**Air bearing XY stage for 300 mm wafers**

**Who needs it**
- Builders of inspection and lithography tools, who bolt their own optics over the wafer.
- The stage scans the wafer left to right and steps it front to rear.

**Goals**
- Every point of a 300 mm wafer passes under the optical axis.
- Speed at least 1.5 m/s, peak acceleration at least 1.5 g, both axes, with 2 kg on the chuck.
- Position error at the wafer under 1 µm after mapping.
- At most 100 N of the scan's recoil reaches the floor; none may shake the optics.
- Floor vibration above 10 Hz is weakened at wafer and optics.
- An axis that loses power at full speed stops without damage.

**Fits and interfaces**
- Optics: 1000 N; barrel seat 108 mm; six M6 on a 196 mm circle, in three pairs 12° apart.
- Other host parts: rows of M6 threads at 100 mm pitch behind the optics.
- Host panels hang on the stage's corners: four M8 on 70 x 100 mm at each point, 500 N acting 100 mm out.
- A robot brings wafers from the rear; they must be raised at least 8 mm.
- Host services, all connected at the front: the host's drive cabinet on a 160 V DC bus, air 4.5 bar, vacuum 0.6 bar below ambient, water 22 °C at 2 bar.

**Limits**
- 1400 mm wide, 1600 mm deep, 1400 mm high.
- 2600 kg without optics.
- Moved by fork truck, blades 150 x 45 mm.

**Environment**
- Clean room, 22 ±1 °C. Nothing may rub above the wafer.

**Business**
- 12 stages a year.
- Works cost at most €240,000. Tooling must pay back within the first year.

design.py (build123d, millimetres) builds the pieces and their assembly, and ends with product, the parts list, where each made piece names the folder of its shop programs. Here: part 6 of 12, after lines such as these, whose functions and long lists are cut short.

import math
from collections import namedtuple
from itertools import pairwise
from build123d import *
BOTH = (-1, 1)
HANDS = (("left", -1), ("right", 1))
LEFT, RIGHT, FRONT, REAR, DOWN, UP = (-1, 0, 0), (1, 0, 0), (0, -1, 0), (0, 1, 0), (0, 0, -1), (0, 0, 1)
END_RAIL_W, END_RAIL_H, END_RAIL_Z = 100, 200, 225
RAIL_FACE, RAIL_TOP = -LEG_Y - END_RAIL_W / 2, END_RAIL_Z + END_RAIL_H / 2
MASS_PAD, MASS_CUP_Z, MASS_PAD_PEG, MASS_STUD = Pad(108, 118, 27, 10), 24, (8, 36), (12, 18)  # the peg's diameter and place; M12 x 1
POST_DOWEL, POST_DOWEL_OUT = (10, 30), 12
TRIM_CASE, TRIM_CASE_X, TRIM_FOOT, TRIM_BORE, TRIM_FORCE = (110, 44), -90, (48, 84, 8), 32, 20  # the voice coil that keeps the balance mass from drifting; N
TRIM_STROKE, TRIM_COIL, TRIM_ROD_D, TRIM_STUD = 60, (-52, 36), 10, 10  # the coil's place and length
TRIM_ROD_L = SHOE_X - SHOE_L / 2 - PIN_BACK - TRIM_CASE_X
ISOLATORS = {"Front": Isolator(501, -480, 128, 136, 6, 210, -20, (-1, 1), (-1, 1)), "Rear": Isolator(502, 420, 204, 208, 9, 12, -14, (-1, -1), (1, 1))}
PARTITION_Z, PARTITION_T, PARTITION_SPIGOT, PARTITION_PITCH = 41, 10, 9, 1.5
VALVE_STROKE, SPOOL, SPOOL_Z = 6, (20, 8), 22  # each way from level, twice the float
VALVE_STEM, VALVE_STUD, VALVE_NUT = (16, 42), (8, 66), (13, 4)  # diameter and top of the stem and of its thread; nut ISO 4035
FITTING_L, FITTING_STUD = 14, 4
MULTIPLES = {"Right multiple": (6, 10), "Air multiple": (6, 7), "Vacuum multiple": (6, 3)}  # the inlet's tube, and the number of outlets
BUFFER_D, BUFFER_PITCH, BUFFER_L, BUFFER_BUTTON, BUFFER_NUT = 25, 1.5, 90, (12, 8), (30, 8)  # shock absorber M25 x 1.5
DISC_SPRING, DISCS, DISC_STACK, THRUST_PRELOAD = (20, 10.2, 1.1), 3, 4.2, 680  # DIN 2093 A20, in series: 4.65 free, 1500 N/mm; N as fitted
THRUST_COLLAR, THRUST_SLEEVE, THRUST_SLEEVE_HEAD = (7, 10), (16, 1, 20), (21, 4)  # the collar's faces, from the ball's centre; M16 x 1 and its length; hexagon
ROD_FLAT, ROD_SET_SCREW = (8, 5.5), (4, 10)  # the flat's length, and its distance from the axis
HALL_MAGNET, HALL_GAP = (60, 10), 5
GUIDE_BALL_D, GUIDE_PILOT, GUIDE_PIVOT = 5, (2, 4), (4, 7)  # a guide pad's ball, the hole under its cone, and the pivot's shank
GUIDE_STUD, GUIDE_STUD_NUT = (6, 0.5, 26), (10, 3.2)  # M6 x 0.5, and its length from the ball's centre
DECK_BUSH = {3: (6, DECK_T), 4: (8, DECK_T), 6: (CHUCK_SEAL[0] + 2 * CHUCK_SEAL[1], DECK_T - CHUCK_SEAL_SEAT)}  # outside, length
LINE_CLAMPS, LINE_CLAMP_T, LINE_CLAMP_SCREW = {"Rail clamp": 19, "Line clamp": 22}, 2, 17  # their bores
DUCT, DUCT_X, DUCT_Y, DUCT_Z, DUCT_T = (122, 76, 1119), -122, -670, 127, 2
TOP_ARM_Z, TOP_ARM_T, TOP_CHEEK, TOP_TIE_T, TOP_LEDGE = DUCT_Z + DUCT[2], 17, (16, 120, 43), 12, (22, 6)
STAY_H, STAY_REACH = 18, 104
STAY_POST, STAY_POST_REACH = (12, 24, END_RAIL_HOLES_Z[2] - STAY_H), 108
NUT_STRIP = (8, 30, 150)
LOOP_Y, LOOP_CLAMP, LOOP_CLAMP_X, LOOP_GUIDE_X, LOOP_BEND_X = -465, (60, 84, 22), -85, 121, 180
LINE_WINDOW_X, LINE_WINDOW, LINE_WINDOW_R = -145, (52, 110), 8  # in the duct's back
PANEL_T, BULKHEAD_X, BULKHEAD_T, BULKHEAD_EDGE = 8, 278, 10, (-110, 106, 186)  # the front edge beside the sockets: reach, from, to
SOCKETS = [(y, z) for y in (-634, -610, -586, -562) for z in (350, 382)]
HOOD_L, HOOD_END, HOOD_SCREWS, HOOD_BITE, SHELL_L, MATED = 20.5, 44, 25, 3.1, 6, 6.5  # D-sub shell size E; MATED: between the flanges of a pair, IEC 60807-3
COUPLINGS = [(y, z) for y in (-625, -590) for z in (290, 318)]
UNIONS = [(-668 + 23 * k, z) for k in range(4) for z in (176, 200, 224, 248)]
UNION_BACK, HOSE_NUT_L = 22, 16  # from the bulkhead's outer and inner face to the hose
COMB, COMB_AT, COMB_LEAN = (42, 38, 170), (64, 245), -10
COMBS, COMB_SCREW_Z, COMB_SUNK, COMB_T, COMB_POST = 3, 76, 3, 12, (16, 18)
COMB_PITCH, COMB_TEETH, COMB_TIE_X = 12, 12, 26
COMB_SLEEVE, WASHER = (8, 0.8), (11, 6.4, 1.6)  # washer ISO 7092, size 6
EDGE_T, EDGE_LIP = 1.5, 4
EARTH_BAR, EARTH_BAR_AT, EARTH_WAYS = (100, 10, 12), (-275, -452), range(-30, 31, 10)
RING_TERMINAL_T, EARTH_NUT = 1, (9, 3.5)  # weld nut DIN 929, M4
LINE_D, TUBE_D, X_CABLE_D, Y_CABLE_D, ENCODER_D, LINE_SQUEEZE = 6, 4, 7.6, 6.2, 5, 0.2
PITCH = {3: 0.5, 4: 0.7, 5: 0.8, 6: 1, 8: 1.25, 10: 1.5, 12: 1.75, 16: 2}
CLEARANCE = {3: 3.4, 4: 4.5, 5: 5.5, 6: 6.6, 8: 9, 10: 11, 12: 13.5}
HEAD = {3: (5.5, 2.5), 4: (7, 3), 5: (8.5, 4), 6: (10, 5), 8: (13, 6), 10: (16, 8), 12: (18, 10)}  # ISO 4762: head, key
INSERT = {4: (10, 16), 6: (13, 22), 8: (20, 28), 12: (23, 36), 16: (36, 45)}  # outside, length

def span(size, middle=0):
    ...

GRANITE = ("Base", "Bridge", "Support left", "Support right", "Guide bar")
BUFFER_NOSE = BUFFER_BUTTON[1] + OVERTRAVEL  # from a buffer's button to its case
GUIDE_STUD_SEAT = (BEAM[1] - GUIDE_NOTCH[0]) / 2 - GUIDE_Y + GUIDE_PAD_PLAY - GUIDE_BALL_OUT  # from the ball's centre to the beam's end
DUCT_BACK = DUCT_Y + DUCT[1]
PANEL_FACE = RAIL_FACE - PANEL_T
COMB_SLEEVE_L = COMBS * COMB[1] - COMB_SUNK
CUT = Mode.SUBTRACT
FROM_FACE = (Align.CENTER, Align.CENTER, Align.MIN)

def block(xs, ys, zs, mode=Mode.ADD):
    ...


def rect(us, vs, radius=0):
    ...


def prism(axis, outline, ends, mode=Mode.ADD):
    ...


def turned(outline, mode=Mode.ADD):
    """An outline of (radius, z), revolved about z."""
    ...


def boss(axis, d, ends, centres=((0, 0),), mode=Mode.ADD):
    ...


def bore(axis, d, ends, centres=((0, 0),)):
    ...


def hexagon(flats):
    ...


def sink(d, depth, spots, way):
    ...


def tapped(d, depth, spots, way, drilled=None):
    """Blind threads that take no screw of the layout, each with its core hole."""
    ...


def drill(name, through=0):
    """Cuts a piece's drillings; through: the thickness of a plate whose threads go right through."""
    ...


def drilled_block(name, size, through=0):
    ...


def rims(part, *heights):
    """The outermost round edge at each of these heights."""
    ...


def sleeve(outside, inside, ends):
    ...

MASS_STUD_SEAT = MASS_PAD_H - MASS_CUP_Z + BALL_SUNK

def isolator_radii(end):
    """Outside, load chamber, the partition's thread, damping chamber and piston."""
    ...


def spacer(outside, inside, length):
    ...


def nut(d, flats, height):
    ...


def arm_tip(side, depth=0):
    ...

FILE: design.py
def make_duct_stay():
    with BuildPart() as part:
        prism("Z", [(0, 0), (46, 0), (46, -10), (12, -10, 10), (12, -90, 5), (22, -90), (22, -116, 3), (0, -116)], span(STAY_H))
        bore("X", 5, (0, 22), [(-66, 0)])  # M5, for a cable clamp
        drill("Duct stay")
    return part.part


def make_stay_post():
    """Stands between two stays, and ties their heads together."""
    return drilled_block("Stay post", STAY_POST)


def make_nut_strip():
    return drilled_block("Nut strip", NUT_STRIP, NUT_STRIP[0])


def make_duct_spacer():
    return spacer(16, CLEARANCE[6], RAIL_FACE - DUCT_BACK)


def make_top_cheek():
    with BuildPart() as part:
        block(span(TOP_CHEEK[0]), (-3, TOP_CHEEK[1] - 3), (-TOP_CHEEK[2], 0))
        drill("Top cheek")
    return part.part


def make_top_tie():
    return drilled_block("Top tie", (DUCT[0], TOP_TIE_T, TOP_CHEEK[2]))


def make_top_arm():
    """Carries the lines from the duct's mouth to the fixed end of the loop."""
    half, tip = DUCT[0] / 2, LOOP_Y - DUCT_Y + LOOP_CLAMP[1] / 2
    outer = half + TOP_CHEEK[0]
    with BuildPart() as part:
        prism("Z", [(-outer, -3, 4), (2 - half, -3, 4), (2 - half, 64, 16), (half - 2, 64, 16), (half - 2, -3, 4), (270, -3, 70), (270, tip, 4), (208, tip, 16), (208, 98, 25), (46, 98, 10), (46, tip, 4), (-outer, tip, 75)], (0, TOP_ARM_T))
        prism("Z", [(0, 80), (46 + TOP_LEDGE[0], 80), (46 + TOP_LEDGE[0], tip, 8), (0, tip)], (0, TOP_LEDGE[1]))  # leads the lines on from the clamp
        fillet(part.edges().filter_by(Axis.Z).sort_by_distance((46 + TOP_LEDGE[0], 98, TOP_LEDGE[1] / 2))[0], 10)
        pairs = [(x + run, y) for x, y in ((-12, 104), (104, 91), (186, 91)) for run in (0, 20)]
        bore("Z", 4, (0, TOP_ARM_T), [*pairs, (150, 12), (150, 62), (150, 80), (258, 100)])  # M4, for the host's cable clips
        drill("Top arm", TOP_ARM_T)
    return part.part


def make_service_panel():
    with BuildPart() as part:
        prism("Y", [(30, -97, 6), (312, -97, 16), (312, 178, 16), (262, 178, 6), (262, 95, 10), (70, 95, 10), (60, 103, 6), (30, 103, 6)], (-PANEL_T, 0))
        bore("Y", 4, (-PANEL_T, 0), [(177, z) for z in range(-88, -39, 12)])
        drill("Service panel")
    return part.part


def on_bulkhead(spots):
    return [(y - PANEL_FACE, z - END_RAIL_Z) for y, z in spots]


def make_socket_bulkhead():
    reach, low, top = BULKHEAD_EDGE
    with BuildPart() as part:
        prism("X", [(0, 48), (0, 178), (-20, top), (reach, top), (reach, low), (-96, low - 2, 6), (-96, 48, 4)], (0, BULKHEAD_T))
        prism("X", rect((reach - 10, -8), (low, top - 9), 4), (0, BULKHEAD_T - MATED), CUT)  # thin enough for the pairs to mate
        for y, z in on_bulkhead(SOCKETS):
            prism("X", rect(span(12, y), span(20, z), 2.5), (0, BULKHEAD_T), CUT)  # D-sub shell size E
            bore("X", 3, (0, BULKHEAD_T), [(y, z + s * HOOD_SCREWS / 2) for s in BOTH])  # M3
        bore("X", 12, (0, BULKHEAD_T), on_bulkhead(COUPLINGS))  # M12 x 1
        tapped(4, 8, [(BULKHEAD_T / 2, -96, z) for z in (55, 78)], REAR)  # for the host's hose clamp
        drill("Socket bulkhead")
    return part.part


def make_socket_strip():
    """Takes the sockets' label."""
    with BuildPart() as part:
        block(span(MATED), (-1.5, 0), BULKHEAD_EDGE[1:])
        drill("Socket strip")
    return part.part


def make_union_bulkhead():
    with BuildPart() as part:
        prism("X", [(0, -64), (0, 38), (-139, 38, 5), (-139, -64, 5)], (0, BULKHEAD_T))
        bore("X", 12, (0, BULKHEAD_T), on_bulkhead(UNIONS))  # M12 x 1
        tapped(4, 8, [(BULKHEAD_T / 2, -139, z) for z in (-59, 9)], REAR)  # for the host's hose clamp
        drill("Union bulkhead")
    return part.part


def make_strain_comb():
    width, depth, height = COMB
    screws = [(0, -depth, s * COMB_SCREW_Z) for s in BOTH]
    with BuildPart() as part:
        block((-COMB_POST[0] / 2, width - COMB_POST[0] / 2), (-depth, COMB_T - depth), span(height))
        for _, _, z in screws:  # the lines pass between these posts, and are tied to the teeth
            block(span(COMB_POST[0]), (-depth, 0), span(COMB_POST[1], z))
        with BuildSketch(Plane.XZ), Locations((width - COMB_POST[0] / 2, 0)), GridLocations(0, COMB_PITCH, 1, COMB_TEETH + 1):
            SlotOverall(44, 5)
        extrude(amount=depth, mode=CUT)
        sink(COMB_SLEEVE[0] + 0.1, depth, screws, REAR)
        sink(WASHER[0] + 1, COMB_SUNK, screws, REAR)
    return part.part


def make_washer():
    return sleeve(*WASHER[:2], (0, WASHER[2]))


def make_comb_sleeve():
    """Takes the screw's preload off the plastic."""
    return sleeve(COMB_SLEEVE[0], COMB_SLEEVE[0] - 2 * COMB_SLEEVE[1], (0, COMB_SLEEVE_L))


def make_duct_grommet():
    """Lines a window for cables and hoses"""
    def outline(grown):
        return rect(span(LINE_WINDOW[0] + 2 * grown), span(LINE_WINDOW[1] + 2 * grown), LINE_WINDOW_R + grown)

    with BuildPart() as part:
        prism("Y", outline(0), (0, DUCT_T))
        for lip in ((-EDGE_T, 0), (DUCT_T, DUCT_T + EDGE_T)):
            prism("Y", outline(EDGE_LIP), lip)
        prism("Y", outline(-EDGE_T), (-EDGE_T, DUCT_T + EDGE_T), CUT)
    return part.part


def make_earth_bar():
    with BuildPart() as part:
        Box(*EARTH_BAR, align=FROM_FACE)
        boss("Z", 6, (EARTH_BAR[2], EARTH_BAR[2] + 4), [(x, 0) for x in EARTH_WAYS])
        bore("Y", 4.5, span(EARTH_BAR[1]), [(x, EARTH_BAR[2] / 2) for x in EARTH_WAYS])
        drill("Earth bar")
    return part.part


def make_earth_nut():
    return nut(4, *EARTH_NUT)


def d_sub(pins):
    """A hood on +x; its shell, with pins, goes round that of its mate, with sockets."""
    with BuildPart() as part:
        prism("Y", [(0, -15.5), (HOOD_L, -15.5), (HOOD_L, -9), (HOOD_END, -7), (HOOD_END, 7), (HOOD_L, 9), (HOOD_L, 15.5), (0, 15.5)], span(16))
        for d, ends in ((3, (-HOOD_BITE, 0)), (HEAD[3][0], (HOOD_L, HOOD_L + 3))):  # its captive jack screws
            boss("X", d, ends, [(0, z) for z in span(HOOD_SCREWS)])
        if pins:
            prism("X", rect(span(10), span(18), 3), (-SHELL_L, 0))
        prism("X", rect(span(8), span(16), 2), (-SHELL_L, 0), CUT if pins else Mode.ADD)
    return part.part


def make_motor_inlet():
    return d_sub(pins=True)


def make_motor_coupler():
    return d_sub(pins=False)


def make_panel_socket():
    return d_sub(pins=False)


def make_panel_plug():
    return d_sub(pins=True)


def make_water_coupling():
    with BuildPart() as part:
        turned([(3, -22), (6, -22), (6, 0), (9, 0), (9, 52), (8, 52), (8, 66), (3, 66)])
        prism("Z", hexagon(19), (0, 8))
        bore("Z", 6, (-22, 66))
    return part.part


def make_hose_nut():
    with BuildPart() as part:
        prism("Z", hexagon(17), (0, HOSE_NUT_L))
        bore("Z", 12, (0, 14))
        bore("Z", LINE_D, (0, HOSE_NUT_L))
    return part.part


def make_push_in_union():
    with BuildPart() as part:
        boss("Z", 12, (-16, 0))
        prism("Z", hexagon(16), (0, 5))
        boss("Z", 14, (0, 12))
        bore("Z", 8, (-16, 12))
    return part.part


def make_release_ring():
    """A union's two rings with the collets and seals between them"""
    with BuildPart() as part:
        turned([(3, -UNION_BACK), (5.9, -UNION_BACK), (5.9, -16), (4, -16), (4, 12), (5.9, 12), (5.9, 18), (3, 18)])
    return part.part


def dowel_pin(d, length):
    with BuildPart() as part:
        boss("Z", d, (0, length))
        chamfer(rims(part, 0, length), d / 10)
    return part.part


def make_dowel_10x30():
    return dowel_pin(*POST_DOWEL)


def set_screw(d, length):
    with BuildPart() as part:
        boss("Z", d, (-length, 0))
        chamfer(rims(part, -length), 0.12 * d)
        prism("Z", hexagon(d / 2), (-2, 0), CUT)
    return part.part


def make_set_screw():
    return set_screw(*ROD_SET_SCREW)


def make_sleeve_lock():
    return set_screw(*ROD_SET_SCREW)


def make_plug():
    """In thread sealant; it shuts a drilled gallery."""
    return set_screw(5, 5)


def make_screw(d, length):
    head, key = HEAD[d]
    with BuildPart() as part:
        turned([(0, -length), (d / 2, -length), (d / 2, 0), (head / 2, 0), (head / 2, 0.9 * d), (head / 2 - 0.1 * d, d), (0, d)])
        prism("Z", hexagon(key), (0.45 * d, d), CUT)
    return part.part


# ======== Materials and bought units

GREY, BLACK, BRIGHT, HARD_COAT, STONE = "#5d6267 paint", "black anodised", "aluminium", "#45423e anodised", "#4b4c4e granite"
FLAT_PADS = ("Mass pad", "Track pad", "Thrust pad", "Gantry pad", "Guide pad", "Carriage pad", "Side pad", "Sprung pad")
MADE = [
    ("mild steel S235", GREY, "Foot plate, Leg, Leg cap, Leg pad, End rail, Low rail, Mid rail, Fork channel, Plinth, Fork seat, Seat upright, Pillow seat"),
    ("mild steel S235", GREY, "Balance plate, Front post left, Front post right, Rear post left, Rear post right, Brace lug"),
    ("mild steel S235", "#808184 nickel", "X lower yoke, X upper yoke"),
    ("mild steel S235", "blackened steel", "Y lower yoke, Y upper yoke, Y spine, Mass pad"),
    ("stainless steel 304", "stainless steel", "Guide pad, Track pad, Thrust sleeve"),
    ("stainless steel 304", "stainless steel", "Runway, Thrust plate, Optics foot, Rest post, Damper plunger, Valve feeler, Track rod, Slide rod, Knee pin, Swing shaft"),
    ("stainless steel 304", "stainless steel", "Duct, Nut strip, Lid strip, Comb sleeve, Channel angle, Nose plate, Slot cover, Socket strip"),
    ("aluminium 5052-H32", BRIGHT, "Duct lid, Front laser cover, Side laser cover"),
    ("aluminium 5052-H32", BLACK, "Cable band, Loop tray"),
    ("aluminium 6061-T6", BRIGHT, "Brace, Front bed left, Front bed right, Rear bed left, Rear bed right, Valve bar left, Valve bar right, Valve bracket, Valve spacer, Rest cap, Air distributor"),
    ("aluminium 6061-T6", BRIGHT, "Front isolator body, Rear isolator body, Front partition, Rear partition, Front piston, Rear piston, Front clamp ring, Rear clamp ring"),
    ("aluminium 6061-T6", BRIGHT, "Front piston plate, Rear piston plate, Spring seat"),
    ("aluminium 6061-T6", BRIGHT, "Bridge strap, X beam channel, Y beam channel, Rod bracket, X coil bar, Y coil bar, Lift spider"),
    ("aluminium 6061-T6", BRIGHT, "Pillow block, Bearing cap, Drum flange, Drum clip, Swing arm, Arm clip, Band collar, Band tie, Band block, Band plate, Supply link, Supply mast"),
    ("aluminium 6061-T6", BRIGHT, "Duct stay, Stay post, Duct spacer, Duct bar, Top cheek, Top tie, Service panel, Socket bulkhead"),
    ("aluminium 6061-T6", BLACK, "Fork cheek, Fork end, Guide pin, Spring pin, Buffer block, Air manifold, Optics mount, Front gusset, Side gusset, Front shelf, Side shelf"),
    ("aluminium 6061-T6", BLACK, "Reaction arm left, Reaction arm right, Hanger, Front end beam, Rear end beam, Top arm, Loop clamp, Loop guide, Union bulkhead"),
    ("aluminium 6061-T6", BLACK, "Thrust pad, Gantry pad, Carriage pad, Side pad, Sprung pad"),
    ("aluminium 6061-T6", HARD_COAT, "Beam left, Beam right, Carriage"),
    ("granite", STONE, ", ".join(GRANITE)),
    ("graphite", "graphite", "Track bush, Mast bush"),
    ("graphite", "graphite", ", ".join(f"{pad} face" for pad in FLAT_PADS)),
    ("acetal (POM)", "black plastic", "Hose comb, Hose clamp, Strain comb, Guide puck"),
    ("PEEK", "#b5a391 plastic", "Cable drum, Lift pin"),
    ("rubber NBR", "black rubber", "Front membrane, Rear membrane"),
    ("acetal (POM)", "black plastic", "Loop liner"),
    ("spring steel", "steel", "Centring spring, Pad spring, Balancer spring"),
    ("bronze CuSn12", "bronze", "Knee bush"),
    ("copper winding", "copper", "X winding, Y winding"),
    ("cast epoxy", "black plastic", "X coil fin, Y coil fin"),
    ("ceramic SiC", "#3a3c40 plastic", "Chuck, Deck"),
    ("ceramic SiC", "chrome", "Stage mirror"),
    ("FR4", "green plastic", "Hall board, X link board, Y link board"),
    ("mild steel S235", GREY, "Frame tie rail, Short tie rail"),
    ("stainless steel 304", "stainless steel", "Granite tie rail"),
]


def thread(male, d, pitch, start, end):
    return {"male": male, "d": d, "pitch": pitch, "from": list(start), "to": list(end)}


def stud(d, length):
    return [thread(True, d, 1, (0, 0, 0), (0, 0, -length))]


JACK_SCREWS = [thread(True, 3, PITCH[3], (0, 0, z), (-HOOD_BITE, 0, z)) for z in span(HOOD_SCREWS)]
WEDGE, CYLINDER, UNION = "levelling wedge 150 x 150, 20 kN", "compact air cylinder, bore 16, stroke 10, spring return, with two position sensors", "push-in bulkhead union, tube 6, M12x1"
VALVE, TRIM_MOTOR = f"pneumatic level control valve with spring return, stroke {2 * VALVE_STROKE}, stem M{VALVE_STUD[0]}, 6 bar", f"voice coil actuator, foot mounted, stroke {TRIM_STROKE}, {TRIM_FORCE} N, 24 V 1 A"
BUFFER = "hydraulic shock absorber M25x1.5 with lock nut and spring return, stroke 25, 120 J"
MASS_JOINT, THRUST_JOINT = "axial ball joint 16, hardened, stud M12x1 with lock nut", "axial ball joint 16, hardened, plain shank 10"
BOUGHT = {  # catalogue name, material, finish, grams, threads of its own
    "Wedge sole": (WEDGE, "cast iron", "#8a8c8e paint", 1850, []),
    "Wedge": (WEDGE, "cast iron", "#dcdcdc paint", 3600, []),
    "Wedge cap": (WEDGE, "cast iron", "#8a8c8e paint", 1850, []),
    "Wedge plate": (WEDGE, "cast iron", "#dcdcdc paint", 2900, []),
    "Damper": ("viscous damper pot 52 x 68 x 55, 8 N s/mm in each direction", "aluminium", BRIGHT, 470, []),
    "Trim motor": (TRIM_MOTOR, "steel", "blackened steel", 1150, []),
    "Trim motor rod": (TRIM_MOTOR, "aluminium", BRIGHT, 140, [thread(True, 6, PITCH[6], (TRIM_ROD_L, 0, 0), (TRIM_ROD_L + TRIM_STUD, 0, 0))]),
    "Bump stop": ("elastomer buffer 25 x 20, 95 Shore A, female M6", "rubber PU", "black rubber", 18, []),

    "Mass stud": (MASS_JOINT, "stainless steel", "stainless steel", 50, [thread(True, MASS_STUD[0], 1, (0, 0, MASS_STUD_SEAT), (0, 0, MASS_STUD_SEAT + MASS_STUD[1]))]),
    "Mass cup": (MASS_JOINT, "stainless steel", "stainless steel", 36, []),
    "Thrust stud": (THRUST_JOINT, "stainless steel", "stainless steel", 40, []),
    "Thrust cup": (THRUST_JOINT, "stainless steel", "stainless steel", 36, []),
    "Disc springs": ("disc springs DIN 2093 A20, {} x {} x {}, stack of {} in series".format(*DISC_SPRING, DISCS), "stainless steel", "stainless steel", 6, []),
    "Sleeve lock": ("set screw M{}x{} with a brass tip".format(*ROD_SET_SCREW), "stainless steel", "stainless steel", 1, [thread(True, 4, PITCH[4], (0, 0, 0), (0, 0, -ROD_SET_SCREW[1]))]),
    "Guide pivot": ("rest pin with spherical head 5, shank 4 r6 x 7, hardened", "stainless steel", "stainless steel", 1, []),
    "Guide stud": ("adjusting stud M6x0.5 with spherical end and lock nut, hardened", "stainless steel", "stainless steel", 7, [thread(True, *GUIDE_STUD[:2], (0, 0, GUIDE_STUD_SEAT), (0, 0, GUIDE_BALL_D / 2))]),
    "Level valve": (VALVE, "aluminium", "stainless steel", 110, []),
    "Valve spool": (VALVE, "stainless steel", "stainless steel", 50, [thread(True, VALVE_STUD[0], PITCH[VALVE_STUD[0]], (0, 0, VALVE_STEM[1]), (0, 0, VALVE_STUD[1]))]),
    "Throttle": ("needle throttle, push-in elbow, tube 6, M6", "brass", "nickel", 16, stud(6, 5)),
    "Tie mount": ("cable tie mount 19 x 19, for bonding", "PA6", "black plastic", 1, []),
    "Duct grommet": (f"edge grommet 52 x 110, grip {DUCT_T}", "rubber EPDM", "black rubber", 7, []),
    "Earth bar": ("protective earth terminal bar, seven ways, 16 mm2, with captive toothed washers", "brass", "brass", 95, []),
    "Earth nut": ("weld nut DIN 929, M4", "stainless steel 304", "stainless steel", 1, []),
    "Elbow": ("push-in elbow, metal, tube 6, M6", "brass", "nickel", 14, stud(6, 5)),
    "Push-in fitting": ("push-in fitting, straight, tube 4, M5", "brass", "nickel", 6, [thread(True, 5, PITCH[5], (0, 0, 0), (0, 0, -FITTING_STUD))]),
    "Push-in elbow": ("push-in elbow, swivelling, tube 4, M5", "PBT", "black plastic", 3, [thread(True, 5, PITCH[5], (0, 0, 0), (0, 0, -FITTING_STUD))]),
    "Long elbow": ("push-in elbow, swivelling, extended, tube 4, M5", "PBT", "black plastic", 4, [thread(True, 5, PITCH[5], (0, 0, 0), (0, 0, -FITTING_STUD))]),
    "Hose fitting": ("push-in fitting, straight, tube 6, M6", "stainless steel", "stainless steel", 9, stud(6, FITTING_STUD)),
    **{name: (f"push-in distributor, tube {tube} to {ways} x tube 4", "PBT", "black plastic", 10 + 5 * ways, []) for name, (tube, ways) in MULTIPLES.items()},
    **{f"{on} terminals": ("feed-through terminal block, pluggable on both sides, 2 x 6 poles at 5.08, earth poles bridged, 320 V 12 A", "PA6", "black plastic", 55, []) for on in ("Carriage", "Gantry")},
    "Washer": ("plain washer ISO 7092, size 6, A2", "stainless steel", "stainless steel", 1, []),
    "Mast grommet": ("cable grommet sleeve for a hole of 28", "rubber EPDM", "black rubber", 2, []),
    **{name: (f"rubber lined P-clip for a bundle of {d}, M4", "stainless steel", "stainless steel", 9, []) for name, d in LINE_CLAMPS.items()},
    "Position magnet": ("bar magnet {} x {} in a stand-off housing, self-adhesive".format(*HALL_MAGNET), "PA6", "#9a9ca0 plastic", 43, []),
    "Signal box": ("passive distribution box, screened, M12 with 12 pins to four M8 sockets, 24 V 1.5 A", "aluminium", BLACK, 120, []),
    "Beam elbow": ("push-in elbow, tube 6, M6", "PBT", "#1f86c4 plastic", 6, stud(6, 5)),
    "Buffer": (BUFFER, "steel", "blackened steel", 270, [thread(True, BUFFER_D, BUFFER_PITCH, (0, 0, BUFFER_NOSE), (0, 0, BUFFER_NOSE + BUFFER_L))]),
    "Buffer rod": (BUFFER, "stainless steel", "stainless steel", 35, []),
    "X magnet row": ("NdFeB magnet row, 28 poles 26 x 70 x 5", "magnet NdFeB", "nickel", 1920, []),
    "Y magnet row": ("NdFeB magnet row, 26 poles 26 x 44 x 7", "magnet NdFeB", "nickel", 1570, []),
    "Scale": ("encoder tape scale 10 x 360, self-adhesive", "steel", "brass", 6, []),
    "X read head": ("optical encoder read head with limits, upright, 5 V 1 W", "aluminium", BLACK, 45, []),
    "Y read head": ("optical encoder read head with limits, flat, 5 V 1 W", "aluminium", BLACK, 30, []),
    "Laser head": ("stabilised laser head 633 nm with fringe counter and serial output, 24 V 15 W", "aluminium", BLACK, 800, []),
    "X interferometer": ("differential plane mirror interferometer with receiver, right angle", "aluminium", BRIGHT, 550, []),
    "Y interferometer": ("differential plane mirror interferometer with receiver, straight", "aluminium", BLACK, 300, []),
    "Reference mirror": ("plane mirror block 20 x 21 x 12, fused silica", "glass", "chrome", 11, []),
    "Terminal box": ("encoder coupling box 12 x 76 x 22, two latching sockets of 10 poles", "PA6", "white plastic", 30, []),
    "Lift cylinder": (CYLINDER, "aluminium", BRIGHT, 60, []),
    "Lift cylinder rod": (CYLINDER, "stainless steel", "stainless steel", 22, []),
    "Motor inlet": ("D-sub shell E, 9 pins, 250 V 7.5 A, with hood and jack screws", "zinc", "#dedede plastic", 33, JACK_SCREWS),
    "Motor coupler": ("D-sub shell E, 9 sockets, 250 V 7.5 A, with hood and jack screws", "zinc", "#d9d0ba plastic", 33, JACK_SCREWS),
    "Panel socket": ("D-sub shell E, high density, 15 sockets, with hood and jack screws", "zinc", "#dedede plastic", 33, JACK_SCREWS),
    "Panel plug": ("D-sub shell E, high density, 15 pins, with hood and jack screws", "zinc", "#d9d0ba plastic", 33, JACK_SCREWS),
    "Water coupling": ("quick coupling for water, bore 6, M12x1", "stainless steel", "stainless steel", 130, stud(12, 22)),
    "Hose nut": ("union nut for tube 6, M12x1", "brass", "brass", 19, [thread(False, 12, 1, (0, 0, 0), (0, 0, 14))]),
    "Push-in union": (UNION, "brass", "nickel", 24, stud(12, 16)),
    "Release ring": (UNION, "acetal", "#1f86c4 plastic", 1, []),
    "Wafer": ("silicon wafer 300", "silicon", "#70747e plastic", 128, []),
    **{f"Deck bush M{d}": (f"threaded bush for bonding, M{d}", "stainless steel", "stainless steel", round(0.0062 * (a * a - d * d) * h), []) for d, (a, h) in DECK_BUSH.items()},
    **{f"Insert M{d}": (f"threaded insert for granite, M{d}", "stainless steel", "stainless steel", round(0.0062 * (a * a - d * d) * h), [thread(False, d, PITCH[d], (0, 0, 0), (0, 0, 3 - h))]) for d, (a, h) in INSERT.items()},
}


def turned_threads():
    """Where two made pieces screw together."""
    d, pitch, length = THRUST_SLEEVE
    threads = {f"Reaction arm {hand}": [thread(False, d, pitch, arm_tip(s), arm_tip(s, length + 2))] for hand, s in HANDS}
    threads["Thrust sleeve"] = [thread(True, d, pitch, (0, 0, 2 * pitch), (0, 0, length))]
    for end in ISOLATORS:
        d = 2 * isolator_radii(end)[2]
        threads[f"{end} partition"] = [thread(True, d, PARTITION_PITCH, (0, 0, 0), (0, 0, PARTITION_T))]
        threads[f"{end} isolator body"] = [thread(False, d, PARTITION_PITCH, (0, 0, PARTITION_Z + PARTITION_T), (0, 0, PARTITION_Z))]
    return threads
